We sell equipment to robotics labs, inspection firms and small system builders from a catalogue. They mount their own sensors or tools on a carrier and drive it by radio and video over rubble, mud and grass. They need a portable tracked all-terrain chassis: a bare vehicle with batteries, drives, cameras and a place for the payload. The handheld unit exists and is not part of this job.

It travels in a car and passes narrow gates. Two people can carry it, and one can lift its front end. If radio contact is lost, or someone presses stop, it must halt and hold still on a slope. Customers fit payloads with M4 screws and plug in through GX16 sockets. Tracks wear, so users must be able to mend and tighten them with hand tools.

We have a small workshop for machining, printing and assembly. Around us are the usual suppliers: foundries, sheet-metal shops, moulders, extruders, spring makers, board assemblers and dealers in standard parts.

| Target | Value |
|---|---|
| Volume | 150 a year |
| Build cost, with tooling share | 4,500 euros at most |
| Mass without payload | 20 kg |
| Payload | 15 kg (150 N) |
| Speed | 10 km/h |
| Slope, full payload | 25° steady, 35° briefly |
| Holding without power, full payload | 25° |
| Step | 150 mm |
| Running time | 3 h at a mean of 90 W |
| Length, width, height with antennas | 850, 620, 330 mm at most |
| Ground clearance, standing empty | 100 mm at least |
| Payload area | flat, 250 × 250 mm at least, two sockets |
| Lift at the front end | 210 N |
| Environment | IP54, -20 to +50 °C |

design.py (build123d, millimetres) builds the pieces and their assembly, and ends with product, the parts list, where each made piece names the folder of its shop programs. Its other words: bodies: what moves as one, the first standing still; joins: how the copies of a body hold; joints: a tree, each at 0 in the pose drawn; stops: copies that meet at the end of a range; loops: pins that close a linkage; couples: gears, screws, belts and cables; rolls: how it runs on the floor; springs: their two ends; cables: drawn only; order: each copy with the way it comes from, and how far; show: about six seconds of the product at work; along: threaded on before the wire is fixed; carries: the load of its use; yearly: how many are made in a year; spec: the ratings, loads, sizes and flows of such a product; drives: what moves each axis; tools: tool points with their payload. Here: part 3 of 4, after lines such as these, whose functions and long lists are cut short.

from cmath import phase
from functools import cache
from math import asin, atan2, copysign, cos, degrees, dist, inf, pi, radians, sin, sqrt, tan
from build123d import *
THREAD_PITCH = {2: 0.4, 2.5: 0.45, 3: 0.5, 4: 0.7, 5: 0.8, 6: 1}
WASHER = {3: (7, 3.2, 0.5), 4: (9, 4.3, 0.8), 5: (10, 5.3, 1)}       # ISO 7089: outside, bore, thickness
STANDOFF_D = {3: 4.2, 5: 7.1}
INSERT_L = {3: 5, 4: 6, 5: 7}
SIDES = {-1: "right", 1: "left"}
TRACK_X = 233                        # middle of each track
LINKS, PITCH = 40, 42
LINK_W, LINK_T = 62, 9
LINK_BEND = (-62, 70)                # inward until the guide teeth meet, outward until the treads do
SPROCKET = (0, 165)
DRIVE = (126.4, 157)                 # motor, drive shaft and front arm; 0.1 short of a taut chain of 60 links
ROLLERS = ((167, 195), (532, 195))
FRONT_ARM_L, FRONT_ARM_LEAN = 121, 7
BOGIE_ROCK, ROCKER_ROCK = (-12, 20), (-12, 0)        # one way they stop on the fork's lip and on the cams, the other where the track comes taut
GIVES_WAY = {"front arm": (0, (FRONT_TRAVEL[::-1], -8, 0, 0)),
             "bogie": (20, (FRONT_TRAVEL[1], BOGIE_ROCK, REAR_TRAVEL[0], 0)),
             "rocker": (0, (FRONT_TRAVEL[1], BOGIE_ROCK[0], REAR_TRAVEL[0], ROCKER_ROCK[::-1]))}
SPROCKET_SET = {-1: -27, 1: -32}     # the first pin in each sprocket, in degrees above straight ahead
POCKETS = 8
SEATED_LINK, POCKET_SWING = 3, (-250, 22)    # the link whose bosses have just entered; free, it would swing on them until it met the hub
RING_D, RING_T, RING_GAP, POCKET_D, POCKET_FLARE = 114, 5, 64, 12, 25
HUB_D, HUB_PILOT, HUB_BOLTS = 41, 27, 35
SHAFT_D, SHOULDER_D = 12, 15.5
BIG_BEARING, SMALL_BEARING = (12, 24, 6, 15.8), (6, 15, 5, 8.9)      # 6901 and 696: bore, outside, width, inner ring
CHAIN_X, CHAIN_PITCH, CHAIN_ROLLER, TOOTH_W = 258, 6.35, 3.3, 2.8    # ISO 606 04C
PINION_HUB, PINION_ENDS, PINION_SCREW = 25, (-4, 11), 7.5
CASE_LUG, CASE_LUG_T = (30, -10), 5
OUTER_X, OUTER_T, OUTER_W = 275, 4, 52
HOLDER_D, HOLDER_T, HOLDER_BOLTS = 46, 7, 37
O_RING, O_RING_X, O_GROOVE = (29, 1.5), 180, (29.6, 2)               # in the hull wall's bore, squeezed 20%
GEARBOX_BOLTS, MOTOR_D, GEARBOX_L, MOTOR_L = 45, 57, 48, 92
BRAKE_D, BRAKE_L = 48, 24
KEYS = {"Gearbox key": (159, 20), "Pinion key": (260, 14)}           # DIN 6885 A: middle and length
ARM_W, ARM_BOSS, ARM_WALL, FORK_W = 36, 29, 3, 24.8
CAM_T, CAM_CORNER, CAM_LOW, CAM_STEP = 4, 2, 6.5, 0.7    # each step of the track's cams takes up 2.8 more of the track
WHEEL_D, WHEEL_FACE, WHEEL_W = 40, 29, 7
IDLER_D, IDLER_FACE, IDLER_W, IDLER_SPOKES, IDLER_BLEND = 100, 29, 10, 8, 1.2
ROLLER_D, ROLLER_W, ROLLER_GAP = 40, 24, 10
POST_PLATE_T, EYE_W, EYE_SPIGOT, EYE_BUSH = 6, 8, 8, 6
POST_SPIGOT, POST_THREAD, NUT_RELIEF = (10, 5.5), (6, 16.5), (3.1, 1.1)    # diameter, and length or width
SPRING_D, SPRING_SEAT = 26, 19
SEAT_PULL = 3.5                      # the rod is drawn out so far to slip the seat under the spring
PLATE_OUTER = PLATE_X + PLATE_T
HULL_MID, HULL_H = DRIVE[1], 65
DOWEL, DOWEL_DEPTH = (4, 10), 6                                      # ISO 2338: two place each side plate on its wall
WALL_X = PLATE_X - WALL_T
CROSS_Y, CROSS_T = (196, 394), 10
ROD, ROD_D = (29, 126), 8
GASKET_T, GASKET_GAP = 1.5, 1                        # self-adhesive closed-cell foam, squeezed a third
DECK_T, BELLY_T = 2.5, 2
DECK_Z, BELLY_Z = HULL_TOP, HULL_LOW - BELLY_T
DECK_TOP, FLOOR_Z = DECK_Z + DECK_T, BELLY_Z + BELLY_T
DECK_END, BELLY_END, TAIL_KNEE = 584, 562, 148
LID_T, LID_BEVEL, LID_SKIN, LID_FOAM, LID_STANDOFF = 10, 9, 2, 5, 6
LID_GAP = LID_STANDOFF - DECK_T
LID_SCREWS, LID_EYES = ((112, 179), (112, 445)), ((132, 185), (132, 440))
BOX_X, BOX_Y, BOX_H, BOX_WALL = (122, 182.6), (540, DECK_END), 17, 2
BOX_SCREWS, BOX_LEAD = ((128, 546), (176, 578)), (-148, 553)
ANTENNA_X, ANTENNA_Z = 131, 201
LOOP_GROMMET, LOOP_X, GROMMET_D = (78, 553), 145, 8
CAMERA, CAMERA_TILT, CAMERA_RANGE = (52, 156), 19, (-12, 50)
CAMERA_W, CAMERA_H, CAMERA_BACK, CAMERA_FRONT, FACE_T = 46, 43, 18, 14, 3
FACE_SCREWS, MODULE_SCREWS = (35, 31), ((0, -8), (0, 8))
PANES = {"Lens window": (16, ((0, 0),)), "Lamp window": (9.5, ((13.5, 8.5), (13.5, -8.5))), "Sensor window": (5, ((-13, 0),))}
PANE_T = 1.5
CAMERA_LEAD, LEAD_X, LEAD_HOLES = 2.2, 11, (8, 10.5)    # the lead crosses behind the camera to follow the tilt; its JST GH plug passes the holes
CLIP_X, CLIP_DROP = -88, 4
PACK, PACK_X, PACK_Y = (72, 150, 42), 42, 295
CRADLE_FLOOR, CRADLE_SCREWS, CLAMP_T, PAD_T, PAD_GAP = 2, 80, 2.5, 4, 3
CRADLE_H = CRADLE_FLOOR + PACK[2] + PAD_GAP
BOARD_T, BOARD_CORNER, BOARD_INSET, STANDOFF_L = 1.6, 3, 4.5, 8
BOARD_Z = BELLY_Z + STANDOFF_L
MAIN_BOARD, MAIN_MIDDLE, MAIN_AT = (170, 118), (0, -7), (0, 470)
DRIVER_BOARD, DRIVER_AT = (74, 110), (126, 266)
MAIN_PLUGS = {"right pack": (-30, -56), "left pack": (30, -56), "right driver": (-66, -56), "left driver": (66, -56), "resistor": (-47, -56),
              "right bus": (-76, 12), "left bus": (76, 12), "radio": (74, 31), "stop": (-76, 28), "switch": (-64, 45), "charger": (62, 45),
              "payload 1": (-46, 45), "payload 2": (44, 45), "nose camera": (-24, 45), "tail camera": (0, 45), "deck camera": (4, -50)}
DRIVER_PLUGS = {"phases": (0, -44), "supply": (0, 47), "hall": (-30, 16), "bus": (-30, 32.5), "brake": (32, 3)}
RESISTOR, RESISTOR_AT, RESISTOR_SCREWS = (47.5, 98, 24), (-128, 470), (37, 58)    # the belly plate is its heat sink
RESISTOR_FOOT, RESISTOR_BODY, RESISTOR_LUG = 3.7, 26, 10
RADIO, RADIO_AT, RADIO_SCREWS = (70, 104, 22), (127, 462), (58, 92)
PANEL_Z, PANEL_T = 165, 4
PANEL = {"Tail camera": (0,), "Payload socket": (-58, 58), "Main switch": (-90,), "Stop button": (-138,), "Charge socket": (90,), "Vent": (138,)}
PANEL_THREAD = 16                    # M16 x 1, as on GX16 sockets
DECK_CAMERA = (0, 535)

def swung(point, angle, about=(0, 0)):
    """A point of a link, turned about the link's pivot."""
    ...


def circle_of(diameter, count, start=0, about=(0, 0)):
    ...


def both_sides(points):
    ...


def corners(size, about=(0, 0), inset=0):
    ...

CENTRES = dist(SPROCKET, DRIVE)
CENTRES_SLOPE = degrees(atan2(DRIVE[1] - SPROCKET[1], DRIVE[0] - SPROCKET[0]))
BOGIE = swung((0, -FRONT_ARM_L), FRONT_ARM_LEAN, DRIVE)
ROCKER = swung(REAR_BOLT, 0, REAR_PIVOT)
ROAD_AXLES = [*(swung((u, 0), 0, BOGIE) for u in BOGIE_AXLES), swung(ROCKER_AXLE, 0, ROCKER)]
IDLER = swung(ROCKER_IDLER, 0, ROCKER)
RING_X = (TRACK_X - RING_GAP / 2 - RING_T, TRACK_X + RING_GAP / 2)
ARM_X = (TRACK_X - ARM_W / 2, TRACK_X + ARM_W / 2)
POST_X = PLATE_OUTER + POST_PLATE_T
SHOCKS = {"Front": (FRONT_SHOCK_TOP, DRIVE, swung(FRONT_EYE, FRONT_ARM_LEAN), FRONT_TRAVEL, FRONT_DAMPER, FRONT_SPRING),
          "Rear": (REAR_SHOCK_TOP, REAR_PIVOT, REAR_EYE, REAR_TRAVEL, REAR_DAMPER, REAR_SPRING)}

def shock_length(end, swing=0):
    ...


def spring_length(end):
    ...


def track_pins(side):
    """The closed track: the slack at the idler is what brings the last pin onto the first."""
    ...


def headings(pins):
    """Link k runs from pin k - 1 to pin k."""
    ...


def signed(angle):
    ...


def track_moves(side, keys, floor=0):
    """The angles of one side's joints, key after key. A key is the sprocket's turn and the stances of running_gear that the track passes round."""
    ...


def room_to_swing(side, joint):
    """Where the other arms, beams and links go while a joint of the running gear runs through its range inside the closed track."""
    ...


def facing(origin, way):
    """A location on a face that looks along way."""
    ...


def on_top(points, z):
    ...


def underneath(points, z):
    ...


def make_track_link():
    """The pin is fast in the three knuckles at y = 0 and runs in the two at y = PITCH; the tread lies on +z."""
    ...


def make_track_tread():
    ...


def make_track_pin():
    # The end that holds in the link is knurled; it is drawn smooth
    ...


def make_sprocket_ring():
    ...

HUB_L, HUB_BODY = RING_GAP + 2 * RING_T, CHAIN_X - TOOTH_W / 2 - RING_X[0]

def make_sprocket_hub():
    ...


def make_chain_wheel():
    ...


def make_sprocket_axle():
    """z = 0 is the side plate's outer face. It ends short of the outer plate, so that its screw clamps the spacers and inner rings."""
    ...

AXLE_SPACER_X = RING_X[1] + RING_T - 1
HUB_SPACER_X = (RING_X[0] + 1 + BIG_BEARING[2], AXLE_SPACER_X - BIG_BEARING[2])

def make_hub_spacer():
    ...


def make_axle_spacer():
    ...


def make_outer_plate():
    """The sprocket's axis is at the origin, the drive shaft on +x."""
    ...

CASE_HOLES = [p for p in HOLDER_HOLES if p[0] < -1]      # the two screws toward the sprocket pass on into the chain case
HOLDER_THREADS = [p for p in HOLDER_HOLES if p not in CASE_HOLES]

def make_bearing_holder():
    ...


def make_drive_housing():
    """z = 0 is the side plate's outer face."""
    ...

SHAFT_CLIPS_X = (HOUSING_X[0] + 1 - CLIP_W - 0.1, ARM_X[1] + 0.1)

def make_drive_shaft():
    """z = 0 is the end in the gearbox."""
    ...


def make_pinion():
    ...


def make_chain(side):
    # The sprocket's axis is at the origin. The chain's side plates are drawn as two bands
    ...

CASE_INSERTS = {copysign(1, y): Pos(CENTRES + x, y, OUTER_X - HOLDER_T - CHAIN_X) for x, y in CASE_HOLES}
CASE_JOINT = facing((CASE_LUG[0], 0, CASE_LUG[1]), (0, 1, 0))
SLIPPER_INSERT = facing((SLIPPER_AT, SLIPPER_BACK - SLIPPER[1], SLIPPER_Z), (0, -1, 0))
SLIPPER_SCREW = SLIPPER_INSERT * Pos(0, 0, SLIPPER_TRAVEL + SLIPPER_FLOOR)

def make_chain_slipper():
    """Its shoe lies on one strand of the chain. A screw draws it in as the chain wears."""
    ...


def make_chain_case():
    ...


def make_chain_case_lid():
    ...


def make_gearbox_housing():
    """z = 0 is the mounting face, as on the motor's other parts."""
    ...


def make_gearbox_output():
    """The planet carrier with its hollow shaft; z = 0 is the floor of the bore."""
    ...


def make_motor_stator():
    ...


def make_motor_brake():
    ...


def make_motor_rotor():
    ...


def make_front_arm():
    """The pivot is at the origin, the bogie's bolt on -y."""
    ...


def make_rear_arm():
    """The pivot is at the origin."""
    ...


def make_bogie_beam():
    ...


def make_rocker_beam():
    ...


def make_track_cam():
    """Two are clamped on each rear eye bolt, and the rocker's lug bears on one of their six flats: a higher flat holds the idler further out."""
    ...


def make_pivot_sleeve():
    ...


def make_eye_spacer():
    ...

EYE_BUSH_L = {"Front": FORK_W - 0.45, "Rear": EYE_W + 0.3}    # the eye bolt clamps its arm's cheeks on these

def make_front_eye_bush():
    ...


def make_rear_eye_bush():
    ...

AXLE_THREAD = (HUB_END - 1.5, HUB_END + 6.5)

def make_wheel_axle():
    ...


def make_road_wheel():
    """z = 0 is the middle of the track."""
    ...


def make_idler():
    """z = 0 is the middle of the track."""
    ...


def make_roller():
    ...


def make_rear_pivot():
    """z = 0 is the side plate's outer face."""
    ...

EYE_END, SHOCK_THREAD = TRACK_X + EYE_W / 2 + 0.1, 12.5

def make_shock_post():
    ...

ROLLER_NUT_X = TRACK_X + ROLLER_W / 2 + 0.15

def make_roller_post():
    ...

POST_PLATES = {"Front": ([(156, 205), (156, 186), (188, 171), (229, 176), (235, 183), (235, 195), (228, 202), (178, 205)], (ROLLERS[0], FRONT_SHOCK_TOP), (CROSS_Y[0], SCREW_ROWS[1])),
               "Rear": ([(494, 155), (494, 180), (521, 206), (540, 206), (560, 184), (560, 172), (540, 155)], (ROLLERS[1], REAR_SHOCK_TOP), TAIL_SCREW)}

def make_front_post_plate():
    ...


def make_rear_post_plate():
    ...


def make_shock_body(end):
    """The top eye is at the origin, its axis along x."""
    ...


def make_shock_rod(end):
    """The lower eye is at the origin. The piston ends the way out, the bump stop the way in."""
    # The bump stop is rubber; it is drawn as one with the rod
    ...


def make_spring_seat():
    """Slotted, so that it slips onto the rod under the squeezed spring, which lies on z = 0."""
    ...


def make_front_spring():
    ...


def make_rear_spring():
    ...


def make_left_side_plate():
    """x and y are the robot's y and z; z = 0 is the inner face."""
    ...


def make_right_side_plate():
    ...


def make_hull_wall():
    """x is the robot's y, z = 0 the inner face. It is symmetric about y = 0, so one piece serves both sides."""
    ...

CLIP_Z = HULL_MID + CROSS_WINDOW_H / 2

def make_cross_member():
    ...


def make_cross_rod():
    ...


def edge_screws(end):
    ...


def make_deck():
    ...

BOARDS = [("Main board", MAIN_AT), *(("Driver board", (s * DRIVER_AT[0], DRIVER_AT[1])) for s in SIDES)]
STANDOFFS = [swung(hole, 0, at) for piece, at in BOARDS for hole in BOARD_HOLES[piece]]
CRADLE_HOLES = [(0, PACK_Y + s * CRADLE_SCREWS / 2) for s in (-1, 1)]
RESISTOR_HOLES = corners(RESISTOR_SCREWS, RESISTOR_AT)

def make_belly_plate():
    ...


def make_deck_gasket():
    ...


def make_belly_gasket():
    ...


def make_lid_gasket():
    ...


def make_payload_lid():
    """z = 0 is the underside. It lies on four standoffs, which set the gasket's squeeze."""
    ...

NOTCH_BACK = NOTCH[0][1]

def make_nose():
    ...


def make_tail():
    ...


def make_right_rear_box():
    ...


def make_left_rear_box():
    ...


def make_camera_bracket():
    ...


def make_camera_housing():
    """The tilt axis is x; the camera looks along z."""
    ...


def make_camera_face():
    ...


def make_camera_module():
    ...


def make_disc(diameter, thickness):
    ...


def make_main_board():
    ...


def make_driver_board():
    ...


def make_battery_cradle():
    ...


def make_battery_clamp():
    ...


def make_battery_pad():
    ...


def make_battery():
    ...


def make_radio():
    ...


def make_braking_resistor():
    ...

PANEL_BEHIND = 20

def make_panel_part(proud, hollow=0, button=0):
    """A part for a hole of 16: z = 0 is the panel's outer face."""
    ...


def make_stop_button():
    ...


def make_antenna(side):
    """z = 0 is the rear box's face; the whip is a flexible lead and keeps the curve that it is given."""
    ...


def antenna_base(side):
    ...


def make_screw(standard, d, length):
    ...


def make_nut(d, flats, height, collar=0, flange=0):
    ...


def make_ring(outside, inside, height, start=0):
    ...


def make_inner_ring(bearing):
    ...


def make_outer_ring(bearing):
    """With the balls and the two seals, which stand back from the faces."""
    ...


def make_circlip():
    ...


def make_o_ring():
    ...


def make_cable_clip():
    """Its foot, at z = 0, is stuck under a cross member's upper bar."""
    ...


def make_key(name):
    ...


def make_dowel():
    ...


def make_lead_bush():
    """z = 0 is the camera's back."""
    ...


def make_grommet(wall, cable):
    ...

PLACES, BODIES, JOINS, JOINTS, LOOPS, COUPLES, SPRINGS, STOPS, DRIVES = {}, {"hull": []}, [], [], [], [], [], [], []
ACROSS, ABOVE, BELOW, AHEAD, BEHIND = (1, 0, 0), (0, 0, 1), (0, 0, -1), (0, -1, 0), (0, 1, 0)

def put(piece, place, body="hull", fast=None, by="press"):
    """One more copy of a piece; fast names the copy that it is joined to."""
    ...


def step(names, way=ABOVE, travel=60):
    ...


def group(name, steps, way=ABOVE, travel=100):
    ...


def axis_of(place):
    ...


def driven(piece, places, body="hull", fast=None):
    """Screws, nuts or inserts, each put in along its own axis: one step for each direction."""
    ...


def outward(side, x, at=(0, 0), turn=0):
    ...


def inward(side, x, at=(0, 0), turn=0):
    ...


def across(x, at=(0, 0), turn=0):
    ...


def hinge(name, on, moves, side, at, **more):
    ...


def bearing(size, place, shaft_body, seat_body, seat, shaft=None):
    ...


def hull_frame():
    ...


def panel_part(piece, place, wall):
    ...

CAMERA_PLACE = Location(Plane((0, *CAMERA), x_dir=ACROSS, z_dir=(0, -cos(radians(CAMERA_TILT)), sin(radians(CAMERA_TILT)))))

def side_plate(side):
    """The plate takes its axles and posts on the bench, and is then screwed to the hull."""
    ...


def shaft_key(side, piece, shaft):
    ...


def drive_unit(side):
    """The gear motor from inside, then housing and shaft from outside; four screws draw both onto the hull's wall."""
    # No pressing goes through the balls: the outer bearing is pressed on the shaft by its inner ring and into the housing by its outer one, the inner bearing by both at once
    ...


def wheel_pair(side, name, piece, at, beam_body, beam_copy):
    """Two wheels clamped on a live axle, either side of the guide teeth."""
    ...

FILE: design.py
def shock(side, end, arm_body):
    """A coil-over between its post and the arm's eye."""
    top, pivot, eye = SHOCKS[end][:3]
    eye, name = swung(eye, 0, pivot), f"{SIDES[side]} {end.lower()}"
    way = (Vector(0, *top) - Vector(0, *eye)).normalized()
    upper, lower = (Location(Plane((side * TRACK_X, *p), x_dir=ACROSS, z_dir=way)) for p in (top, eye))
    body, rod = put(f"{end} shock body", upper, f"{name} shock"), put(f"{end} shock rod", lower, f"{name} shock rod")
    seat = lower * Pos(0, 0, SPRING_SEAT)
    coil, cup = put(f"{end} spring", seat), put(f"{end} spring seat", seat * Rot(0, 0, 90 + 90 * side), f"{name} shock rod")
    hinge(f"{name} shock", "hull", f"{name} shock", side, top)
    JOINTS.append({"name": f"{name} stroke", "type": "slide", "on": f"{name} shock", "moves": f"{name} shock rod", "at": [side * TRACK_X, *eye], "axis": tuple(way),
                   "range": [shock_length(end) - shock_length(end, swing) for swing in SHOCKS[end][3]]})
    LOOPS.append({"between": [f"{name} shock rod", arm_body], "at": [side * TRACK_X, *eye], "axis": ACROSS})
    SPRINGS.append({"copy": coil, "from": [f"{name} shock rod", tuple(seat.position)], "to": [f"{name} shock", tuple((seat * Pos(0, 0, spring_length(end))).position)]})
    STOPS.extend({"joint": f"{name} arm", "at": swing, "between": [rod, body]} for swing in SHOCKS[end][3])
    pull = tuple(-way * SEAT_PULL)
    steps = [{"put": [body, rod]}, step(coil, -way, 130), {"put": [cup], "path": [pull, (side * 30, 0, 0)], "aside": {rod: pull}},
             step(put(f"{end} eye bush", across(side * TRACK_X - EYE_BUSH_L[end] / 2, eye), arm_body), ACROSS, 30)]
    if end == "Front":
        steps += driven("Eye spacer", [Pos(side * TRACK_X, 0, 0) * outward(s, EYE_W / 2 + 0.15, eye) for s in SIDES], arm_body)
    return group(f"{name} shock", steps, BEHIND if end == "Front" else way, 50), eye


def in_track(side, joint):
    """Both sprockets are held; if they turn, the other track runs along."""
    turned = GIVES_WAY[joint][0]
    joints = {f"{SIDES[-side]} drive": turned, **room_to_swing(side, joint), **(room_to_swing(-side, joint) if turned else {})}
    return {name: angle for name, angle in joints.items() if name != f"{SIDES[side]} {joint}"}

def swing_arm(side, end):
    """An arm with its shock and its beam of wheels, built on the bench and slid onto pivot and post."""
    name, out, front = f"{SIDES[side]} {end.lower()}", (side, 0, 0), end == "Front"
    top, pivot, _, travel = SHOCKS[end][:4]
    body, lean, bolt = f"{name} arm", FRONT_ARM_LEAN * front, BOGIE if front else ROCKER
    beam = "bogie" if front else "rocker"
    beam_body, journal = f"{SIDES[side]} {beam}", f"{SIDES[side]} shaft" if front else "hull"
    hinge(body, "hull", body, side, pivot, range=travel, holds_by="load", **{"after": in_track(side, "front arm")} if front else {})
    hinge(beam_body, body, beam_body, side, bolt, range=BOGIE_ROCK if front else ROCKER_ROCK, holds_by="load", after=in_track(side, beam))
    arm = put(f"{end} arm", across(side * TRACK_X, pivot, lean), body)
    steps = [{"put": [arm]}, step(bearing(6901, outward(side, ARM_X[0], pivot), journal, body, arm), (-side, 0, 0), 20),
             step(bearing(6901, inward(side, ARM_X[1], pivot), journal, body, arm), out, 20)]
    coil_over, eye = shock(side, end, body)
    steps += coil_over
    half = ARM_W / 2 if front else EYE_W + CAM_T
    cams = [] if front else [put("Track cam", across(side * TRACK_X + s * (EYE_W + CAM_T / 2) - CAM_T / 2, eye), body) for s in SIDES]
    steps += [step(cam, (s, 0, 0), 20) for s, cam in zip(SIDES, cams)]
    steps += driven(f"{end} eye bolt", [outward(side, TRACK_X + half, eye)], body) + driven("Locknut M4", [inward(side, TRACK_X - half, eye)], body)
    beam_copy = put("Bogie beam" if front else "Rocker beam", across(side * TRACK_X, bolt), beam_body)
    STOPS.append({"joint": beam_body, "at": BOGIE_ROCK[0] if front else ROCKER_ROCK[1], "between": [beam_copy, arm if front else cams[0]]})
    axles = [("lead wheels", "Road wheel", ROAD_AXLES[0]), ("middle wheels", "Road wheel", ROAD_AXLES[1])] if front else [("rear wheels", "Road wheel", ROAD_AXLES[2]), ("idler", "Idler", IDLER)]
    wheels = [{"put": [beam_copy]}, step(put("Pivot sleeve", across(side * TRACK_X - FORK_W / 2 + 0.05, bolt), body), out, 30)]
    for axle, piece, at in axles:
        wheels += wheel_pair(side, f"{SIDES[side]} {axle}", piece, at, beam_body, beam_copy)
    cheeks = inward(side, ARM_X[0], bolt), outward(side, ARM_X[1], bolt)
    head, nut = cheeks if front else cheeks[::-1]
    steps += group(f"{beam_body} with wheels", wheels, BELOW, 50) + driven("Beam bolt", [head], body) + driven("Locknut M5", [nut], body)
    shaft = f"{'Drive shaft' if front else 'Rear pivot'}-{1 + (side > 0)}"
    return [*group(f"{name} suspension", steps, out), step(put("Circlip", outward(side, SHAFT_CLIPS_X[1] + 0.05, pivot), journal, shaft, "snap"), out, 40),
            *driven("Washer M5", [outward(side, EYE_END, top)]), *driven("Shock screw, thread lock", [outward(side, EYE_END + WASHER[5][2], top)])]


def upper_roller(side, end, at):
    name, out = f"{SIDES[side]} {end} roller", (side, 0, 0)
    hinge(name, "hull", name, side, at)
    roller = put("Roller", across(side * TRACK_X, at), name)
    seats = [step(bearing(696, Pos(side * TRACK_X, 0, 0) * outward(s, ROLLER_W / 2 - SMALL_BEARING[2], at), "hull", name, roller), (s, 0, 0), 20) for s in SIDES]
    return group(name, [{"put": [roller]}, *seats], out, 50) + driven("Flange nut", [outward(side, ROLLER_NUT_X, at)])


def sprocket_drive(side, shaft):
    """Sprocket, pinion and chain in their case, and the outer plate that holds both shaft ends apart."""
    name, out, back, turn = SIDES[side], (side, 0, 0), (-side, 0, 0), -SPROCKET_SET[side]
    body, shaft_body, width = f"{name} sprocket", f"{name} shaft", BIG_BEARING[2]
    hinge(f"{name} drive", "hull", body, side, SPROCKET)
    hub = put("Sprocket hub", outward(side, RING_X[0], SPROCKET, turn), body)
    wheel = put("Chain wheel", outward(side, RING_X[0] + HUB_BODY, SPROCKET, turn), body)
    rings = inward(side, RING_X[0] + RING_T, SPROCKET, turn), outward(side, RING_X[1], SPROCKET, turn)
    steps = [{"put": [hub]}, step(bearing(6901, outward(side, RING_X[0] + 1, SPROCKET), "hull", body, hub), back, 20),
             step(put("Hub spacer", outward(side, HUB_SPACER_X[0], SPROCKET)), out, 80),
             step(bearing(6901, outward(side, HUB_SPACER_X[1], SPROCKET), "hull", body, hub), out, 20), step(wheel, out, 30)]
    for ring, screw in zip(rings, ("Inner ring screw, thread lock", "Outer ring screw, thread lock")):
        steps += driven("Sprocket ring", [ring], body) + driven(screw, [ring * p for p in on_top(circle_of(HUB_BOLTS, 4), RING_T)], body)
    pinion_place = outward(side, CHAIN_X - TOOTH_W / 2, DRIVE)
    pinion, chain = put("Pinion", pinion_place, shaft_body), put(f"{name.capitalize()} drive chain", across(side * CHAIN_X, SPROCKET))
    COUPLES.insert(0, {"follows": f"{name} shaft", "drive": f"{name} drive", "between": [pinion, wheel], "belt": chain})
    at = outward(side, OUTER_X, SPROCKET, CENTRES_SLOPE)
    holder = put("Bearing holder", at * Pos(CENTRES, 0, -HOLDER_T))
    end_bearing = bearing(6901, at * Pos(CENTRES, 0, 1 - width), shaft_body, "hull", holder)
    JOINS.append([end_bearing[0], shaft, "glue"])
    cover = [{"put": [holder]}, step(end_bearing, out, 20), step(put("Outer plate", at), out, 20),
             *driven("Holder screw, thread lock", [at * Pos(CENTRES + x, y, OUTER_T) for x, y in HOLDER_THREADS])]
    lane, halves, closing = outward(side, CHAIN_X, SPROCKET, CENTRES_SLOPE), [], []
    for half, piece in ((-1, "Chain case"), (1, "Chain case lid")):
        halves.append(put(piece, lane, fast=halves[0] if halves else None, by="glue"))    # on silicone sealant
        inserts = driven("Insert M3", [lane * p for p in (CASE_INSERTS[half], CASE_JOINT)[:1 + (half < 0)]], fast=halves[-1])
        if half > 0:
            slipper = put("Chain slipper", lane)
            inserts += group(f"{name} slipper", [{"put": [slipper]}, *driven("Insert M4", [lane * SLIPPER_INSERT], fast=slipper)], -Plane(lane).y_dir, 40)
        closing += [{"group": f"{name} {piece.lower()}", "steps": [{"put": [halves[-1]]}, *inserts]},
                    {"put": [f"@{name} {piece.lower()}"], "path": [tuple(half * (RING_D / 2 + 5) * Plane(lane).y_dir), (side * 50, 0, 0)]}]
    closing += driven("Case lid screw", [lane * CASE_JOINT * Pos(0, 0, CASE_LUG_T)]) + driven("Chain adjusting screw, thread lock", [lane * SLIPPER_SCREW])
    return [*group(body, steps, out), step(put("Axle spacer", outward(side, AXLE_SPACER_X, SPROCKET)), out, 20),
            shaft_key(side, "Pinion key", shaft), step(pinion, out, 40),
            *driven("Set screw, thread lock", [pinion_place * facing((0, SHAFT_D / 2 + 6, PINION_SCREW), BEHIND)], shaft_body), {"put": [chain], "in_place": "wound"},
            *closing, *group(f"{name} outer plate", cover, out, 30), *driven("Axle screw, thread lock", [at * Pos(0, 0, OUTER_T)]),
            *driven("Case screw, thread lock", [at * Pos(CENTRES + x, y, OUTER_T) for x, y in CASE_HOLES])]


def track(side):
    """Link after link round the wheels; the closing link lies in the top run."""
    name, pins, steps, driven_pins = SIDES[side], track_pins(side), [], []
    body = lambda k: f"{name} link {k % LINKS}"
    for k in range(8, 8 + LINKS):
        runs, fast, following = (pins[(k + i) % LINKS] for i in range(3))
        along = (Vector(0, *runs) - Vector(0, *fast)).normalized()
        place = Location(Plane((side * TRACK_X, *fast), x_dir=(-1, 0, 0), z_dir=(0, along.Z, -along.Y)))
        link = put("Track link", place, body(k + 1))
        chord = (Vector(0, *runs) - Vector(0, *following)).normalized()
        steps += group(body(k + 1), [{"put": [link]}, step(put("Track tread", place, body(k + 1), link, "overmould"), axis_of(place), 20)], (0, chord.Z, -chord.Y), 40)
        driven_pins.append(put("Track pin", outward(side, TRACK_X, fast), body(k + 1), link))
    hinge(f"{name} pocket", f"{name} sprocket", body(SEATED_LINK), side, pins[SEATED_LINK], range=POCKET_SWING, limp=True)
    ways = headings([complex(*p) for p in pins])
    *hinged, closing = (k % LINKS for k in range(SEATED_LINK, SEATED_LINK + LINKS))
    for k in hinged:
        bend = signed(ways[(k + 1) % LINKS] - ways[k])
        hinge(f"{name} pin {k}", body(k), body(k + 1), side, pins[k], range=[signed(limit - bend) for limit in LINK_BEND], limp=True)
    LOOPS.append({"between": [body(closing), body(SEATED_LINK)], "at": [side * TRACK_X, *pins[closing]], "axis": ACROSS})
    return steps + [step(driven_pins, (side, 0, 0), 90)]


def sealed_screws(screw, size, points):
    """Screws up through the belly plate, each on a sealing washer."""
    return driven(f"Sealing washer M{size}", underneath(points, BELLY_Z)) + driven(screw, underneath(points, BELLY_Z - WASHER[size][2]))


def electrics():
    steps = [step([put(piece, Pos(*at, BOARD_Z)) for piece, at in BOARDS], travel=80), *driven("Board screw, thread lock", on_top(STANDOFFS, BOARD_Z + BOARD_T))]
    steps += [step(put("Radio", Pos(*RADIO_AT, FLOOR_Z)), travel=80), *sealed_screws("Board screw, thread lock", 3, corners(RADIO_SCREWS, RADIO_AT))]
    steps += [step(put("Braking resistor", Pos(*RESISTOR_AT, FLOOR_Z)), travel=80), *sealed_screws("Resistor screw", 4, RESISTOR_HOLES),
              *driven("Locknut M4", on_top(RESISTOR_HOLES, FLOOR_Z + RESISTOR_FOOT))]
    cradle = put("Battery cradle", Pos(0, PACK_Y, FLOOR_Z))
    inserts = driven("Insert M4", [*on_top(CRADLE_HOLES, FLOOR_Z + CRADLE_H), *underneath(CRADLE_HOLES, FLOOR_Z)], fast=cradle)
    return steps + group("cradle", [{"put": [cradle]}, *inserts]) + sealed_screws("Cradle screw", 4, CRADLE_HOLES)


def deck_and_lid():
    deck = put("Deck", Pos(0, 0, DECK_Z))
    steps = [{"put": [deck]}, step([put("Lid standoff", p, fast=deck) for p in on_top(both_sides(LID_SCREWS), DECK_Z)], BELOW, 10),
             *panel_part("Panel camera", Pos(*DECK_CAMERA, DECK_TOP), DECK_T), step([put("Deck grommet", Pos(*p, DECK_Z)) for p in (LOOP_GROMMET, BOX_LEAD)], travel=10),
             step(put("Lid gasket", Pos(0, 0, DECK_TOP), fast=deck, by="glue"), travel=10), step(put("Deck gasket", Pos(0, 0, DECK_Z - GASKET_T), fast=deck, by="glue"), BELOW, 30)]
    for side, name in SIDES.items():
        box, base = put(f"{name.capitalize()} rear box", Pos(0, 0, DECK_TOP)), Location(antenna_base(side))
        screws = [(side * x, y) for x, y in BOX_SCREWS]
        grommet = driven("Box grommet", [facing((LOOP_X, BOX_Y[1] - BOX_WALL, ANTENNA_Z), BEHIND)] * (side > 0))
        steps += group(f"{name} rear box", [{"put": [box]}, *driven("Insert M3", underneath(screws, DECK_TOP), fast=box), *grommet, *driven(f"{name.capitalize()} antenna", [base]),
                                            step(put("Antenna nut", base * Pos(0, 0, -BOX_WALL) * Rot(180, 0, 0)), AHEAD, 10)])
        steps += driven("Box screw", underneath(screws, DECK_Z))
    top = FLOOR_Z + CRADLE_H
    clamp = put("Battery clamp", Pos(0, PACK_Y, top))
    pads = [put("Battery pad", Pos(s * PACK_X, PACK_Y, top - PAD_T), fast=clamp, by="glue") for s in SIDES]
    lid = DECK_TOP + LID_GAP
    return [*group("deck", steps), *driven("Hull screw, thread lock", on_top(edge_screws(DECK_END), DECK_TOP)),
            step([put("Battery", Pos(s * PACK_X, PACK_Y, FLOOR_Z + CRADLE_FLOOR)) for s in SIDES], travel=100),
            *group("battery clamp", [{"put": [clamp]}, step(pads, BELOW, 10)]), *driven("Cradle screw", on_top(CRADLE_HOLES, top + CLAMP_T)),
            step(put("Payload lid", Pos(0, 0, lid))), *driven("Lid and tail screw", on_top(both_sides(LID_SCREWS), lid + LID_T))]


def whole_robot():
    order = hull_frame()
    for side in SIDES:
        order += side_plate(side)
    order += [step(put("Cross rod", across(0, ROD)), BELOW, 30), *driven("Rod screw, thread lock", [outward(s, PLATE_OUTER, ROD) for s in SIDES])]
    shafts = {}
    for side in SIDES:
        steps, shafts[side] = drive_unit(side)
        order += steps
    order += electrics()
    for side in SIDES:
        order += swing_arm(side, "Front") + swing_arm(side, "Rear")
        order += upper_roller(side, "front", ROLLERS[0]) + upper_roller(side, "rear", ROLLERS[1]) + sprocket_drive(side, shafts[side]) + track(side)
    return order + deck_and_lid()


ORDER = whole_robot()


# ================================================================ harness
def lead(d, colour, start, leaves, *between, end, arrives=BELOW, body="hull"):
    points = [Vector(p) for p in (start, *between, end)]
    ways = [Vector(leaves), *((b - a).normalized() + (c - b).normalized() for a, b, c in zip(points, points[1:], points[2:])), Vector(arrives)]
    return {"d": d, "finish": f"{colour} rubber", "through": [[body if k == 0 else "hull", tuple(p), tuple(w.normalized())] for k, (p, w) in enumerate(zip(points, ways))]}


def main_plug(name, shift=0):
    x, y = MAIN_PLUGS[name]
    return MAIN_AT[0] + x + shift, MAIN_AT[1] + y, BOARD_Z + BOARD_T


def driver_plug(side, name, shift=0):
    x, y = DRIVER_PLUGS[name]
    return side * DRIVER_AT[0] + x + shift, DRIVER_AT[1] + y, BOARD_Z + BOARD_T


def over(plug, height=20, ahead=0):
    return plug[0], plug[1] - ahead, plug[2] + height


def harness():
    cables, pack_end, cap = [], PACK_Y + PACK[1] / 2, WALL_X - GEARBOX_L - MOTOR_L + 6
    for s, name in SIDES.items():
        for pole, colour in ((-1, "black"), (1, "red")):
            plug = main_plug(f"{name} pack", 3.6 * pole)
            cables.append(lead(4, colour, (plug[0], pack_end, 160), BEHIND, (plug[0], 396, 164), over(plug, 18, 1), end=plug))
            source, plug = main_plug(f"{name} driver", 2.5 * pole), driver_plug(s, "supply", 2.5 * pole)
            cables.append(lead(3.2, colour, source, ABOVE, over(source, 18, 2), (s * 84 + 3 * pole, 394, 164), (s * 120 + 3 * pole, 350, 164), over(plug, 18, -2), end=plug))
        plug = driver_plug(s, "phases")
        cables.append(lead(7, "black", (s * cap, DRIVE[0] + 24, HULL_MID), BEHIND, (s * 54, 174, 161), (s * 90, 180, 166), (s * 120, 202, 168), over(plug, 18, 1), end=plug))
        plug = driver_plug(s, "hall")
        cables.append(lead(3.5, "grey", (s * cap, DRIVE[0] + 21, HULL_MID - 11), BEHIND, (s * 50, 170, 146), (s * 84, 182, 148), (s * 100, 204, 151), over(plug, 28, 30), over(plug, 16, 1), end=plug))
        plug = driver_plug(s, "brake")
        cables.append(lead(3, "black", (s * (cap - BRAKE_L + 4), DRIVE[0] + 18, HULL_MID - 16), BEHIND, (s * 30, 170, 137), (s * 70, 183, 137), (s * 87, 202, 139), (s * 89, 230, 144),
                           over(plug, 22, 14), over(plug, 13, 1), end=plug))
        source, plug = main_plug(f"{name} bus"), driver_plug(s, "bus")
        cables.append(lead(3.5, "grey", source, ABOVE, over(source, 16, 2), (s * 90, 446, 164), (s * 134, 394, 172), over(plug, 40, -40), over(plug, 16, -1), end=plug))
    for s in SIDES:
        lug, plug = (RESISTOR_AT[0], RESISTOR_AT[1] + s * (RESISTOR[1] / 2 + RESISTOR_LUG - 3), FLOOR_Z + RESISTOR[2] / 2 + 2.5), main_plug("resistor", 2 * s)
        way = [(-114, 512, 172), (-100, 470, 172), (-60, 432, 167)] if s > 0 else [(-106, 414, 160), (-66, 422, 162)]
        cables.append(lead(2.8, "white", lug, ABOVE, over(lug, 16), *way, over(plug, 17, -1), end=plug))
    back = DECK_END - PANEL_BEHIND
    for x, name in ((PANEL["Stop button"][0], "stop"), (PANEL["Main switch"][0], "switch"), (PANEL["Charge socket"][0], "charger"), *zip(PANEL["Payload socket"], ("payload 1", "payload 2")), (0, "tail camera")):
        plug = main_plug(name)
        cables.append(lead(3.5, "black", (x, back, PANEL_Z), AHEAD, ((x + plug[0]) / 2, 540, PANEL_Z - 4), over(plug, 17, -2), end=plug))
    plug = main_plug("deck camera")    # it is pulled through the hatch before the deck comes off
    cables.append(lead(3, "black", (*DECK_CAMERA, DECK_TOP - PANEL_BEHIND), BELOW, (8, 530, 163), (14, 505, 164), (10, 445, 166), over(plug, 16, -2), end=plug))
    plug, exit_at = main_plug("nose camera"), CAMERA_PLACE * Pos(-LEAD_X, 0, -CAMERA_BACK)
    gland, clips = Vector(LEAD_X, NOTCH_BACK, CAMERA[1]), [(CLIP_X, y, CLIP_Z - CLIP_DROP) for y in CROSS_Y]
    cables.append(lead(CAMERA_LEAD, "black", exit_at.position, -Vector(axis_of(CAMERA_PLACE)), (0, 75.5, 152), end=gland, arrives=BEHIND, body="camera"))
    cables[-1]["through"] += lead(CAMERA_LEAD, "black", gland, BEHIND, (LEAD_X - 1, 91, 156), (1, 103, 160), (0, 126, 168), (-3, 152, 174), (-40, 174, 177), (CLIP_X + 12, 180, 178), end=clips[0], arrives=BEHIND)["through"][1:]
    cables[-1]["through"] += lead(CAMERA_LEAD, "black", clips[1], BEHIND, (-74, 425, 176), over(plug, 36, 30), over(plug, 18, 1), end=plug)["through"]
    socket = lambda x: (RADIO_AT[0] + x, RADIO_AT[1] + RADIO[1] / 2 + 8, FLOOR_Z + 12)
    plug, stud = main_plug("radio"), lambda s: (s * ANTENNA_X, BOX_Y[1] - 7, ANTENNA_Z)
    cables.append(lead(3.5, "grey", socket(-24), BEHIND, (100, 536, 146), (93, 526, 162), over(plug, 28, -10), over(plug, 14, -1), end=plug))
    # The antennas' leads lie on top with slack to raise the deck by 150; their MMCX plugs pass the grommets' holes
    cables.append(lead(1.8, "black", socket(24), BEHIND, (151, 538, 148), (148, 528, 170), (116, 496, 184), (0, 480, 184), (-120, 505, 183), (-146, 540, 175), (*BOX_LEAD, 185),
                       (*BOX_LEAD, DECK_TOP + 3), (-139, 563, ANTENNA_Z), end=stud(-1), arrives=BEHIND))
    cables.append(lead(1.8, "black", socket(0), BEHIND, (127, 538, 148), (126, 526, 164), (124, 460, 170), (106, 438, 172), (88, 460, 174), (79, 536, 174), (*LOOP_GROMMET, 185),
                       (*LOOP_GROMMET, DECK_TOP + 3), (85, 575, 205), (98, 599, 208), (116, 603, 201), (136, 601, 196),
                       (LOOP_X, 590, ANTENNA_Z), (LOOP_X, 574, ANTENNA_Z), (138, 566, ANTENNA_Z), end=stud(1), arrives=BEHIND))
    return cables


# ================================================================ bought screws: standard, thread, length, finish
BRIGHT, BLACK = "stainless steel", "#1e1e20 paint"
SCREWS = {
    "Hull screw, thread lock": ("ISO7380", 5, 10, BRIGHT),
    "Lid and tail screw": ("ISO7380", 5, 16, BRIGHT),
    "Front post plate screw, thread lock": ("ISO7380", 5, 40, BRIGHT),
    "Side screw, thread lock": ("ISO10642", 5, 12, BRIGHT),
    "Cross member screw, thread lock": ("ISO10642", 5, 35, BRIGHT),
    "Flange screw, thread lock": ("ISO10642", 4, 10, BRIGHT),
    "Rod screw, thread lock": ("ISO7380", 4, 12, BRIGHT),
    "Gearbox screw, thread lock": ("ISO4762", 4, 35, BRIGHT),
    "Holder screw, thread lock": ("ISO10642", 3, 10, BLACK),
    "Case screw, thread lock": ("ISO10642", 3, 16, BLACK),
    "Case lid screw": ("ISO7380", 3, 10, BLACK),
    "Chain adjusting screw, thread lock": ("ISO4762", 4, 30, BLACK),
    "Inner ring screw, thread lock": ("ISO7380", 3, 12, BLACK),
    "Outer ring screw, thread lock": ("ISO7380", 3, 20, BLACK),
    "Axle screw, thread lock": ("ISO10642", 5, 12, BLACK),
    "Set screw, thread lock": ("ISO4026", 4, 6, BLACK),
    "Post screw, thread lock": ("ISO10642", POST_THREAD[0], 20, BLACK),
    "Beam bolt": ("ISO4762", 5, 45, BRIGHT),
    "Front eye bolt": ("ISO7380", 4, 45, BLACK),
    "Rear eye bolt": ("ISO4762", 4, 30, BRIGHT),
    "Shock screw, thread lock": ("ISO7380", 5, 12, BRIGHT),
    "Camera screw, thread lock": ("ISO7380", 4, 8, BLACK),
    "Pivot screw, thread lock": ("ISO7380", 4, 10, BLACK),
    "Face screw": ("ISO4762", 2.5, 8, BRIGHT),
    "Module screw": ("ISO4762", 2, 6, BRIGHT),
    "Board screw, thread lock": ("ISO7380", 3, 6, BRIGHT),
    "Cradle screw": ("ISO7380", 4, 8, BRIGHT),
    "Resistor screw": ("ISO7380", 4, 12, BRIGHT),
    "Box screw": ("ISO10642", 3, 8, BRIGHT),
}


def screws(name):
    return copies(name, make_screw(*SCREWS[name][:3]))


def copies(name, piece):
    return [place * piece for place in PLACES[name]]


if __name__ == "__main__":
    assembly = Compound(children=[
        *copies("Track link", make_track_link()),  # Track link
        *copies("Track tread", make_track_tread()),  # Track tread
        *copies("Track pin", make_track_pin()),  # Track pin
        *copies("Left side plate", make_left_side_plate()),  # Left side plate
        *copies("Right side plate", make_right_side_plate()),  # Right side plate
        *copies("Hull wall", make_hull_wall()),  # Hull wall
        *copies("Cross member", make_cross_member()),  # Cross member
        *copies("Cross rod", make_cross_rod()),  # Cross rod
        *copies("Belly plate", make_belly_plate()),  # Belly plate
        *copies("Belly gasket", make_belly_gasket()),  # Belly gasket
        *copies("Deck", make_deck()),  # Deck
        *copies("Deck gasket", make_deck_gasket()),  # Deck gasket
        *copies("Lid gasket", make_lid_gasket()),  # Lid gasket
        *copies("Payload lid", make_payload_lid()),  # Payload lid
        *copies("Nose", make_nose()),  # Nose
        *copies("Tail", make_tail()),  # Tail
        *copies("Right rear box", make_right_rear_box()),  # Right rear box
        *copies("Left rear box", make_left_rear_box()),  # Left rear box
        *copies("Camera bracket", make_camera_bracket()),  # Camera bracket
        *copies("Camera housing", make_camera_housing()),  # Camera housing
        *copies("Camera face", make_camera_face()),  # Camera face
        *copies("Camera module", make_camera_module()),  # Camera module
        *copies("Sprocket ring", make_sprocket_ring()),  # Sprocket ring
        *copies("Sprocket hub", make_sprocket_hub()),  # Sprocket hub
        *copies("Chain wheel", make_chain_wheel()),  # Chain wheel
        *copies("Sprocket axle", make_sprocket_axle()),  # Sprocket axle
        *copies("Hub spacer", make_hub_spacer()),  # Hub spacer
        *copies("Axle spacer", make_axle_spacer()),  # Axle spacer
        *copies("Outer plate", make_outer_plate()),  # Outer plate
        *copies("Bearing holder", make_bearing_holder()),  # Bearing holder
        *copies("Drive housing", make_drive_housing()),  # Drive housing
        *copies("Drive shaft", make_drive_shaft()),  # Drive shaft
        *copies("Pinion", make_pinion()),  # Pinion
        *copies("Chain case", make_chain_case()),  # Chain case
        *copies("Chain case lid", make_chain_case_lid()),  # Chain case lid
        *copies("Chain slipper", make_chain_slipper()),  # Chain slipper
        *copies("Gearbox housing", make_gearbox_housing()),  # Gearbox housing
        *copies("Gearbox output", make_gearbox_output()),  # Gearbox output
        *copies("Motor stator", make_motor_stator()),  # Motor stator
        *copies("Motor rotor", make_motor_rotor()),  # Motor rotor
        *copies("Motor brake", make_motor_brake()),  # Motor brake
        *copies("Front arm", make_front_arm()),  # Front arm
        *copies("Rear arm", make_rear_arm()),  # Rear arm
        *copies("Bogie beam", make_bogie_beam()),  # Bogie beam
        *copies("Rocker beam", make_rocker_beam()),  # Rocker beam
        *copies("Track cam", make_track_cam()),  # Track cam
        *copies("Pivot sleeve", make_pivot_sleeve()),  # Pivot sleeve
        *copies("Eye spacer", make_eye_spacer()),  # Eye spacer
        *copies("Front eye bush", make_front_eye_bush()),  # Front eye bush
        *copies("Rear eye bush", make_rear_eye_bush()),  # Rear eye bush
        *copies("Wheel axle", make_wheel_axle()),  # Wheel axle
        *copies("Road wheel", make_road_wheel()),  # Road wheel
        *copies("Idler", make_idler()),  # Idler
        *copies("Roller", make_roller()),  # Roller
        *copies("Rear pivot", make_rear_pivot()),  # Rear pivot
        *copies("Shock post", make_shock_post()),  # Shock post
        *copies("Roller post", make_roller_post()),  # Roller post
        *copies("Front post plate", make_front_post_plate()),  # Front post plate
        *copies("Rear post plate", make_rear_post_plate()),  # Rear post plate
        *copies("Front spring", make_front_spring()),  # Front spring
        *copies("Rear spring", make_rear_spring()),  # Rear spring
        *copies("Main board", make_main_board()),  # Main board
        *copies("Driver board", make_driver_board()),  # Driver board
        *copies("Battery cradle", make_battery_cradle()),  # Battery cradle
        *copies("Battery clamp", make_battery_clamp()),  # Battery clamp
        *copies("Battery pad", make_battery_pad()),  # Battery pad
        *copies("Battery", make_battery()),  # Battery
        *copies("Radio", make_radio()),  # Radio
        *copies("Braking resistor", make_braking_resistor()),  # Braking resistor
        *copies("Circlip", make_circlip()),  # Circlip
        *copies("Gearbox key", make_key("Gearbox key")),  # Gearbox key
        *copies("Pinion key", make_key("Pinion key")),  # Pinion key
        *copies("Dowel", make_dowel()),  # Dowel
        *copies("Lid standoff", make_ring(STANDOFF_D[5], 5, LID_STANDOFF)),  # Lid standoff
        *copies("Deck grommet", make_grommet(DECK_T, 1.8)),  # Deck grommet
        *copies("Box grommet", make_grommet(BOX_WALL, 1.8)),  # Box grommet
        *copies("Camera grommet", make_grommet(PANEL_T, CAMERA_LEAD)),  # Camera grommet
        *copies("Right drive chain", make_chain(-1)),  # Right drive chain
        *copies("Left drive chain", make_chain(1)),  # Left drive chain
        *copies("Right antenna", make_antenna(-1)),  # Right antenna
        *copies("Left antenna", make_antenna(1)),  # Left antenna
        *copies("Front shock body", make_shock_body("Front")),  # Front shock body
        *copies("Front shock rod", make_shock_rod("Front")),  # Front shock rod
        *copies("Rear shock body", make_shock_body("Rear")),  # Rear shock body
        *copies("Rear shock rod", make_shock_rod("Rear")),  # Rear shock rod
        *copies("Front spring seat", make_spring_seat()),  # Front spring seat
        *copies("Rear spring seat", make_spring_seat()),  # Rear spring seat
        *copies("Lens window", make_disc(PANES["Lens window"][0], PANE_T)),  # Lens window
        *copies("Lamp window", make_disc(PANES["Lamp window"][0], PANE_T)),  # Lamp window
        *copies("Sensor window", make_disc(PANES["Sensor window"][0], PANE_T)),  # Sensor window
        *copies("Panel camera", make_panel_part(4, hollow=1)),  # Panel camera
        *copies("Payload socket", make_panel_part(7, hollow=6)),  # Payload socket
        *copies("Charge socket", make_panel_part(7, hollow=6)),  # Charge socket
        *copies("Main switch", make_panel_part(3, button=1.5)),  # Main switch
        *copies("Stop button", make_stop_button()),  # Stop button

        *copies("Vent", make_panel_part(6)),  # Vent
        *copies("Panel nut", make_nut(PANEL_THREAD, 19, 3)),  # Panel nut
        *copies("Antenna nut", make_nut(6, 10, 3)),  # Antenna nut
        *copies("Flange nut", make_nut(4, 7, 4, collar=5.5, flange=8.8)),  # Flange nut
        *copies("Locknut M4", make_nut(4, 7, 3.2, collar=5)),  # Locknut M4
        *copies("Locknut M5", make_nut(5, 8, 4.7, collar=6.2)),  # Locknut M5
        *copies("Shaft seal", make_ring(24, 14.8, 5)),  # Shaft seal
        *copies("Standoff", make_ring(STANDOFF_D[3], 3, STANDOFF_L)),  # Standoff
        *copies("O-ring", make_o_ring()),  # O-ring
        *copies("Cable clip", make_cable_clip()),  # Cable clip
        *copies("Lead bush", make_lead_bush()),  # Lead bush
        *copies("Washer M5", make_ring(*WASHER[5])),  # Washer M5
        *copies("Sealing washer M3", make_ring(*WASHER[3])),  # Sealing washer M3
        *copies("Sealing washer M4", make_ring(*WASHER[4])),  # Sealing washer M4
        *copies("Wave washer", make_ring(9, 4.3, 0.5)),  # Wave washer
        *copies("Insert M3", make_ring(4, 3, INSERT_L[3], -INSERT_L[3])),  # Insert M3
        *copies("Insert M4", make_ring(5, 4, INSERT_L[4], -INSERT_L[4])),  # Insert M4
        *copies("Insert M5", make_ring(6, 5, INSERT_L[5], -INSERT_L[5])),  # Insert M5
        *copies("Bearing 6901 inner ring", make_inner_ring(BIG_BEARING)),  # Bearing 6901 inner ring
        *copies("Bearing 6901 outer ring", make_outer_ring(BIG_BEARING)),  # Bearing 6901 outer ring
        *copies("Bearing 696 inner ring", make_inner_ring(SMALL_BEARING)),  # Bearing 696 inner ring
        *copies("Bearing 696 outer ring", make_outer_ring(SMALL_BEARING)),  # Bearing 696 outer ring
        *screws("Hull screw, thread lock"),  # Hull screw, thread lock
        *screws("Lid and tail screw"),  # Lid and tail screw
        *screws("Front post plate screw, thread lock"),  # Front post plate screw, thread lock
        *screws("Side screw, thread lock"),  # Side screw, thread lock
        *screws("Cross member screw, thread lock"),  # Cross member screw, thread lock
        *screws("Flange screw, thread lock"),  # Flange screw, thread lock
        *screws("Rod screw, thread lock"),  # Rod screw, thread lock
        *screws("Gearbox screw, thread lock"),  # Gearbox screw, thread lock
        *screws("Holder screw, thread lock"),  # Holder screw, thread lock
        *screws("Case screw, thread lock"),  # Case screw, thread lock
        *screws("Case lid screw"),  # Case lid screw
        *screws("Chain adjusting screw, thread lock"),  # Chain adjusting screw, thread lock
        *screws("Inner ring screw, thread lock"),  # Inner ring screw, thread lock
        *screws("Outer ring screw, thread lock"),  # Outer ring screw, thread lock
        *screws("Axle screw, thread lock"),  # Axle screw, thread lock
        *screws("Set screw, thread lock"),  # Set screw, thread lock
        *screws("Post screw, thread lock"),  # Post screw, thread lock
        *screws("Pivot screw, thread lock"),  # Pivot screw, thread lock
        *screws("Beam bolt"),  # Beam bolt
        *screws("Front eye bolt"),  # Front eye bolt
        *screws("Rear eye bolt"),  # Rear eye bolt
        *screws("Shock screw, thread lock"),  # Shock screw, thread lock
        *screws("Camera screw, thread lock"),  # Camera screw, thread lock
        *screws("Face screw"),  # Face screw
        *screws("Module screw"),  # Module screw
        *screws("Board screw, thread lock"),  # Board screw, thread lock
        *screws("Cradle screw"),  # Cradle screw
        *screws("Resistor screw"),  # Resistor screw
        *screws("Box screw"),  # Box screw
    ])


def made(folder, material, finish, *threads):
    return {"folder": folder, "material": material, "finish": finish, **({"threads": list(threads)} if threads else {})}


def bought(name, finish, material, grams, *threads, **more):
    return {"bought": name, "finish": finish, "material": material, "grams": grams, **({"threads": list(threads)} if threads else {}), **more}


def thread(d, start, end, male=False, pitch=None):
    return {"male": male, "d": d, "pitch": pitch or THREAD_PITCH[d], "from": list(start), "to": list(end)}


def tapped_at(d, places, z0, z1):
    return [thread(d, (*p, z0), (*p, z1)) for p in places]


def panel_unit(name, finish, grams):
    return bought(name, finish, "brass C360", grams, thread(PANEL_THREAD, (0, 0, 0), (0, 0, -11), True, 1))


def show(pitches=3, keys_a_pitch=6, give=3, bump=12, bump_keys=5, look_up=35, closing=("pin 17", "pin 29")):
    keys = [(k * 360 / POCKETS / keys_a_pitch, give * sin(pi * k / keys_a_pitch) ** 2) for k in range(1, pitches * keys_a_pitch + 1)]
    keys += [(keys[-1][0], bump * sin(pi / 2 * k / bump_keys)) for k in range(1, bump_keys + 1)]
    wheels = {"lead wheels": WHEEL_D, "middle wheels": WHEEL_D, "rear wheels": WHEEL_D, "idler": IDLER_D + LINK_T, "front roller": ROLLER_D, "rear roller": ROLLER_D}
    moves = [{} for _ in keys]
    for side, name in SIDES.items():
        for move, joints in zip(moves, track_moves(side, [(turned, (front, -front, 0, 0)) for turned, front in keys])):
            run = joints[f"{name} drive"] / 360 * POCKETS * PITCH
            move.update(joints, **{f"{name} {wheel}": round(degrees(2 * run / d), 1) for wheel, d in wheels.items()})
    moving = [joint for joint in moves[0] if any(move[joint] for move in moves) and not joint.endswith(closing)]
    drive = [{"move": {joint: move.get(joint, 0) for joint in moving}, "seconds": 0.08, "steady": True} for move in (*moves, *moves[-2::-1], {})]
    return [{"move": {"camera tilt": look_up}, "seconds": 0.8}, *drive, {"move": {"camera tilt": 0}, "seconds": 0.8}]


SHAFT_STEEL = "stainless steel 420"    # bar bought quenched and tempered, QT800
ALU, SHEET, STAINLESS, NYLON = "aluminium 6061-T6", "aluminium 5052-H32", "stainless steel 303", "PA6-GF30"
ANODISED = "#2b2c2f paint"
MOULDED, DECK_PAINT, BOX_PAINT = "#26272a plastic", "#6f6f6c paint", "#2b2c2f paint"
GEAR_MOTOR = "brushless planetary gearbox motor 57 mm, 24 V 350 W, 0.75 N m at 4500 rpm, 6:1, Hall encoder and thermistor, spring-applied brake 1 N m 24 V 8 W, keyed hollow output"
SHOCK = {end: f"oil-filled coil-over shock absorber, {shock_length(end, SHOCKS[end][3][0]):.0f} mm between eyes" for end in SHOCKS}

product = {
    "name": "Portable tracked all-terrain robot chassis",
    "yearly": 150,
    "pieces": {
        "Track link": made("track_link", NYLON, "#1b1b1e plastic"),
        "Track tread": made("track_tread", "rubber NR", "#3a3b3f rubber"),
        "Track pin": made("track_pin", "stainless steel 304", BRIGHT),
        "Sprocket ring": made("sprocket_ring", "phenolic laminate", "#4a4946 plastic"),
        "Sprocket hub": made("sprocket_hub", ALU, ANODISED),
        "Chain wheel": made("chain_wheel", "steel C45", "zinc steel"),
        "Sprocket axle": made("sprocket_axle", SHAFT_STEEL, BRIGHT),
        "Hub spacer": made("hub_spacer", ALU, "aluminium"),
        "Axle spacer": made("axle_spacer", STAINLESS, BRIGHT),
        "Outer plate": made("outer_plate", ALU, "#3c3d40 paint"),
        "Bearing holder": made("bearing_holder", ALU, ANODISED),
        "Drive housing": made("drive_housing", ALU, ANODISED),
        "Drive shaft": made("drive_shaft", SHAFT_STEEL, BRIGHT),
        "Front arm": made("front_arm", NYLON, MOULDED),
        "Rear arm": made("rear_arm", NYLON, MOULDED),
        "Bogie beam": made("bogie_beam", NYLON, MOULDED),
        "Rocker beam": made("rocker_beam", NYLON, MOULDED),
        "Pivot sleeve": made("pivot_sleeve", STAINLESS, BRIGHT),
        "Eye spacer": made("eye_spacer", STAINLESS, BRIGHT),
        **{f"{end} eye bush": made(f"{end.lower()}_eye_bush", STAINLESS, BRIGHT) for end in SHOCKS},
        "Wheel axle": made("wheel_axle", SHAFT_STEEL, BRIGHT, *(thread(4, *((0, 0, s * z) for z in AXLE_THREAD), True) for s in SIDES)),
        "Road wheel": made("road_wheel", NYLON, "#35363a plastic"),
        "Idler": made("idler", NYLON, "#35363a plastic"),
        "Roller": made("roller", NYLON, MOULDED),
        "Rear pivot": made("rear_pivot", SHAFT_STEEL, BRIGHT),
        "Shock post": made("shock_post", "aluminium 7075-T6", ANODISED),
        "Roller post": made("roller_post", "aluminium 7075-T6", ANODISED, thread(4, (0, 0, ROLLER_NUT_X - POST_X), (0, 0, ROLLER_NUT_X - POST_X + 6.5), True)),
        **{f"{end} post plate": made(f"{end.lower()}_post_plate", ALU, ANODISED) for end in POST_PLATES},
        **{f"{end} spring": made(f"{end.lower()}_spring", "stainless spring steel 301", "blackened steel") for end in SHOCKS},
        **{f"{name.capitalize()} side plate": made(f"{name}_side_plate", ALU, ANODISED) for name in SIDES.values()},
        "Hull wall": made("hull_wall", ALU, "aluminium"),
        "Cross member": made("cross_member", ALU, "aluminium"),
        "Cross rod": made("cross_rod", SHAFT_STEEL, BRIGHT),
        "Deck": made("deck", SHEET, DECK_PAINT),
        "Belly plate": made("belly_plate", SHEET, ANODISED),
        "Deck gasket": made("deck_gasket", "foam", "black rubber"),
        "Belly gasket": made("belly_gasket", "foam", "black rubber"),
        "Lid gasket": made("lid_gasket", "foam", "black rubber"),
        "Payload lid": made("payload_lid", ALU, DECK_PAINT),
        "Nose": made("nose", "PA12", "#45474c paint"),
        "Tail": made("tail", "PA12", "#45474c paint"),
        **{f"{name.capitalize()} rear box": made(f"{name}_rear_box", "PA12", BOX_PAINT) for name in SIDES.values()},
        "Camera bracket": made("camera_bracket", SHEET, ANODISED),
        "Camera housing": made("camera_housing", ALU, ANODISED),
        "Camera face": made("camera_face", ALU, "#4b4d55 paint"),
        "Main board": made("main_board", "FR4", "green plastic"),
        "Driver board": made("driver_board", "FR4", "green plastic"),
        "Battery cradle": made("battery_cradle", "PA12", "grey plastic"),
        "Battery clamp": made("battery_clamp", SHEET, "aluminium"),
        "Battery pad": made("battery_pad", "foam", "black rubber"),
        "Track cam": made("track_cam", ALU, ANODISED),
        "Chain case": made("chain_case", "PA12", MOULDED),
        "Chain case lid": made("chain_case_lid", "PA12", MOULDED),
        "Chain slipper": made("chain_slipper", "PA12", MOULDED),

        "Motor stator": bought(GEAR_MOTOR, "black paint", ALU, 720),
        "Motor rotor": bought(GEAR_MOTOR, "steel", "steel C45", 260),
        "Motor brake": bought(GEAR_MOTOR, "black paint", "steel C45", 240),
        "Gearbox housing": bought(GEAR_MOTOR, "steel", "steel C45", 330, *tapped_at(4, circle_of(GEARBOX_BOLTS, 4, 45), 0, -11)),
        "Gearbox output": bought(GEAR_MOTOR, "steel", "steel C45", 170),
        "Pinion": bought("chain sprocket 04C-1, 16 teeth, hardened, bore 12 with keyway", "zinc steel", "steel C45", 48, thread(4, (0, PINION_HUB / 2, PINION_SCREW), (0, SHAFT_D / 2, PINION_SCREW))),
        **{f"{name.capitalize()} drive chain": bought("roller chain 04C-1, 6.35 mm pitch, 60 links, nickel plated", "steel", "steel C45", 55) for name in SIDES.values()},
        **{f"Bearing {size} {ring} ring": {"bought": f"BEARING {size}-2RS", "finish": "steel", "material": "bearing steel 100Cr6"} for size in (6901, 696) for ring in ("inner", "outer")},
        "Shaft seal": bought("shaft seal TC 15x24x5", "black rubber", "rubber NBR", 3),
        "Circlip": bought("circlip DIN 471 12x1, stainless", BRIGHT, "stainless spring steel 301", 0.5, flexible=True),
        **{name: bought(f"parallel key DIN 6885 A 4x4x{length}", "steel", "steel C45", round(0.12 * length, 1)) for name, (_, length) in KEYS.items()},
        "Dowel": {"bought": f"ISO2338 {DOWEL[0]}x{DOWEL[1]}", "finish": BRIGHT},
        **{f"{end} shock body": bought(SHOCK[end], "#222326 paint", ALU, 48) for end in SHOCKS},
        **{f"{end} shock rod": bought(SHOCK[end], "#55565a paint", "stainless steel 420", 22) for end in SHOCKS},
        **{f"{end} spring seat": bought(SHOCK[end], "#222326 paint", ALU, 4) for end in SHOCKS},
        "Camera module": bought("1080p camera module, 150 degree lens, with infrared and white lamps, 12 V 4 W", "#d9d8c4 plastic", "PC", 22, *tapped_at(2, MODULE_SCREWS, 0, 5)),
        **{name: bought(f"acrylic window {d:g} x {PANE_T}", "clear", "acrylic", round(d * d / 700, 2)) for name, (d, _) in PANES.items()},
        "Panel camera": panel_unit("sealed 1080p panel camera M16, 150 degree lens, infrared lamps, 12 V 2 W, IP67", "black paint", 20),
        "Payload socket": panel_unit("GX16 aviation socket, 6 pins, 5 A, sealed", "chrome", 16),
        "Charge socket": panel_unit("GX16 aviation socket, 2 pins, 7 A, sealed", "chrome", 16),
        "Main switch": panel_unit("latching push switch 16 mm, 36 V 2 A, IP67", "chrome", 18),
        "Stop button": panel_unit("emergency stop switch 16 mm, latching mushroom, opening contact, 36 V 2 A, IP65", "#c0281e plastic", 24),
        "Vent": panel_unit("membrane vent plug M16, IP67", "black paint", 12),
        "Panel nut": bought("panel nut M16x1, 19 across flats", "chrome", "brass C360", 3, thread(PANEL_THREAD, (0, 0, 0), (0, 0, 3), pitch=1)),
        **{f"{name.capitalize()} antenna": bought("flexible whip antenna with bulkhead stud", "#8b8d92 plastic", "TPU", 12, thread(6, (0, 0, 0), (0, 0, -7), True)) for name in SIDES.values()},
        "Antenna nut": {"bought": "ISO4035 M6"},
        **{f"{place} grommet": bought("split sealing grommet for a hole of 8 and a cable of 1.8", "black rubber", "rubber EPDM", 0.4) for place in ("Deck", "Box")},
        "Camera grommet": bought("split sealing grommet for a hole of 8 and a cable of 2.2", "black rubber", "rubber EPDM", 0.5),
        "Battery": bought("lithium-ion battery pack 8S 29.6 V 5 Ah with protection board and thermistor", "blue plastic", "ABS V0", 950),
        "Radio": bought("video and data radio with encoder for three cameras, 12 V 8 W", "aluminium", ALU, 210, *tapped_at(3, corners(RADIO_SCREWS), 0, 6)),
        "Braking resistor": bought("wirewound resistor in an aluminium housing, 3.9 ohm 150 W", "aluminium", ALU, 175),
        "Flange nut": bought("flange locknut DIN 6926 M4, A2", BRIGHT, "stainless steel 304", 1.2, thread(4, (0, 0, 0), (0, 0, 4))),
        **{f"Locknut M{d}": {"bought": f"ISO10511 M{d}", "finish": BRIGHT} for d in (4, 5)},
        **{f"Insert M{d}": {"bought": f"INSERT M{d}x{length}"} for d, length in INSERT_L.items()},
        "Standoff": {"bought": f"STANDOFF M3x{STANDOFF_L}"},
        "Lid standoff": {"bought": f"STANDOFF M5x{LID_STANDOFF}"},
        "O-ring": {"bought": f"ORING {O_RING[0]}x{O_RING[1]}"},
        "Cable clip": bought("self-adhesive nylon cable clip for a cable of 2.2", "black plastic", "PA6", 0.4),
        "Lead bush": bought("split flanged sealing bush for a hole of 8 and a cable of 2.2", "black rubber", "rubber EPDM", 0.2),
        "Washer M5": {"bought": "ISO7089 M5", "finish": BRIGHT},
        **{f"Sealing washer M{d}": {"bought": f"NYLON M{d}"} for d in (3, 4)},
        "Wave washer": {"bought": "DIN137 M4", "finish": BRIGHT},
        **{name: {"bought": f"{standard} M{d:g}x{length}", "finish": finish} for name, (standard, d, length, finish) in SCREWS.items()},
    },
    "bodies": BODIES,
    "joins": JOINS,
    "joints": JOINTS,
    "stops": STOPS,
    "loops": LOOPS,
    "couples": COUPLES,
    "springs": SPRINGS,
    # 0.75 N m x 6 x 24/16 x 0.9 = 6 N m at the sprocket; 4500 rpm / 9 x 8 links x 42 mm = 10 km/h
    "drives": DRIVES,
    "tools": [{"on": "Payload lid-1", "at": [0, 320, DECK_TOP + LID_GAP + LID_T], "payload_kg": 15}],
    "carries": [{"on": ["Payload lid-1"], "newtons": 150}],
    "rolls": {"along": AHEAD, "wheels": [["right drive", "Sprocket ring-2"], ["left drive", "Sprocket ring-4"]], "driven_by": "right drive"},
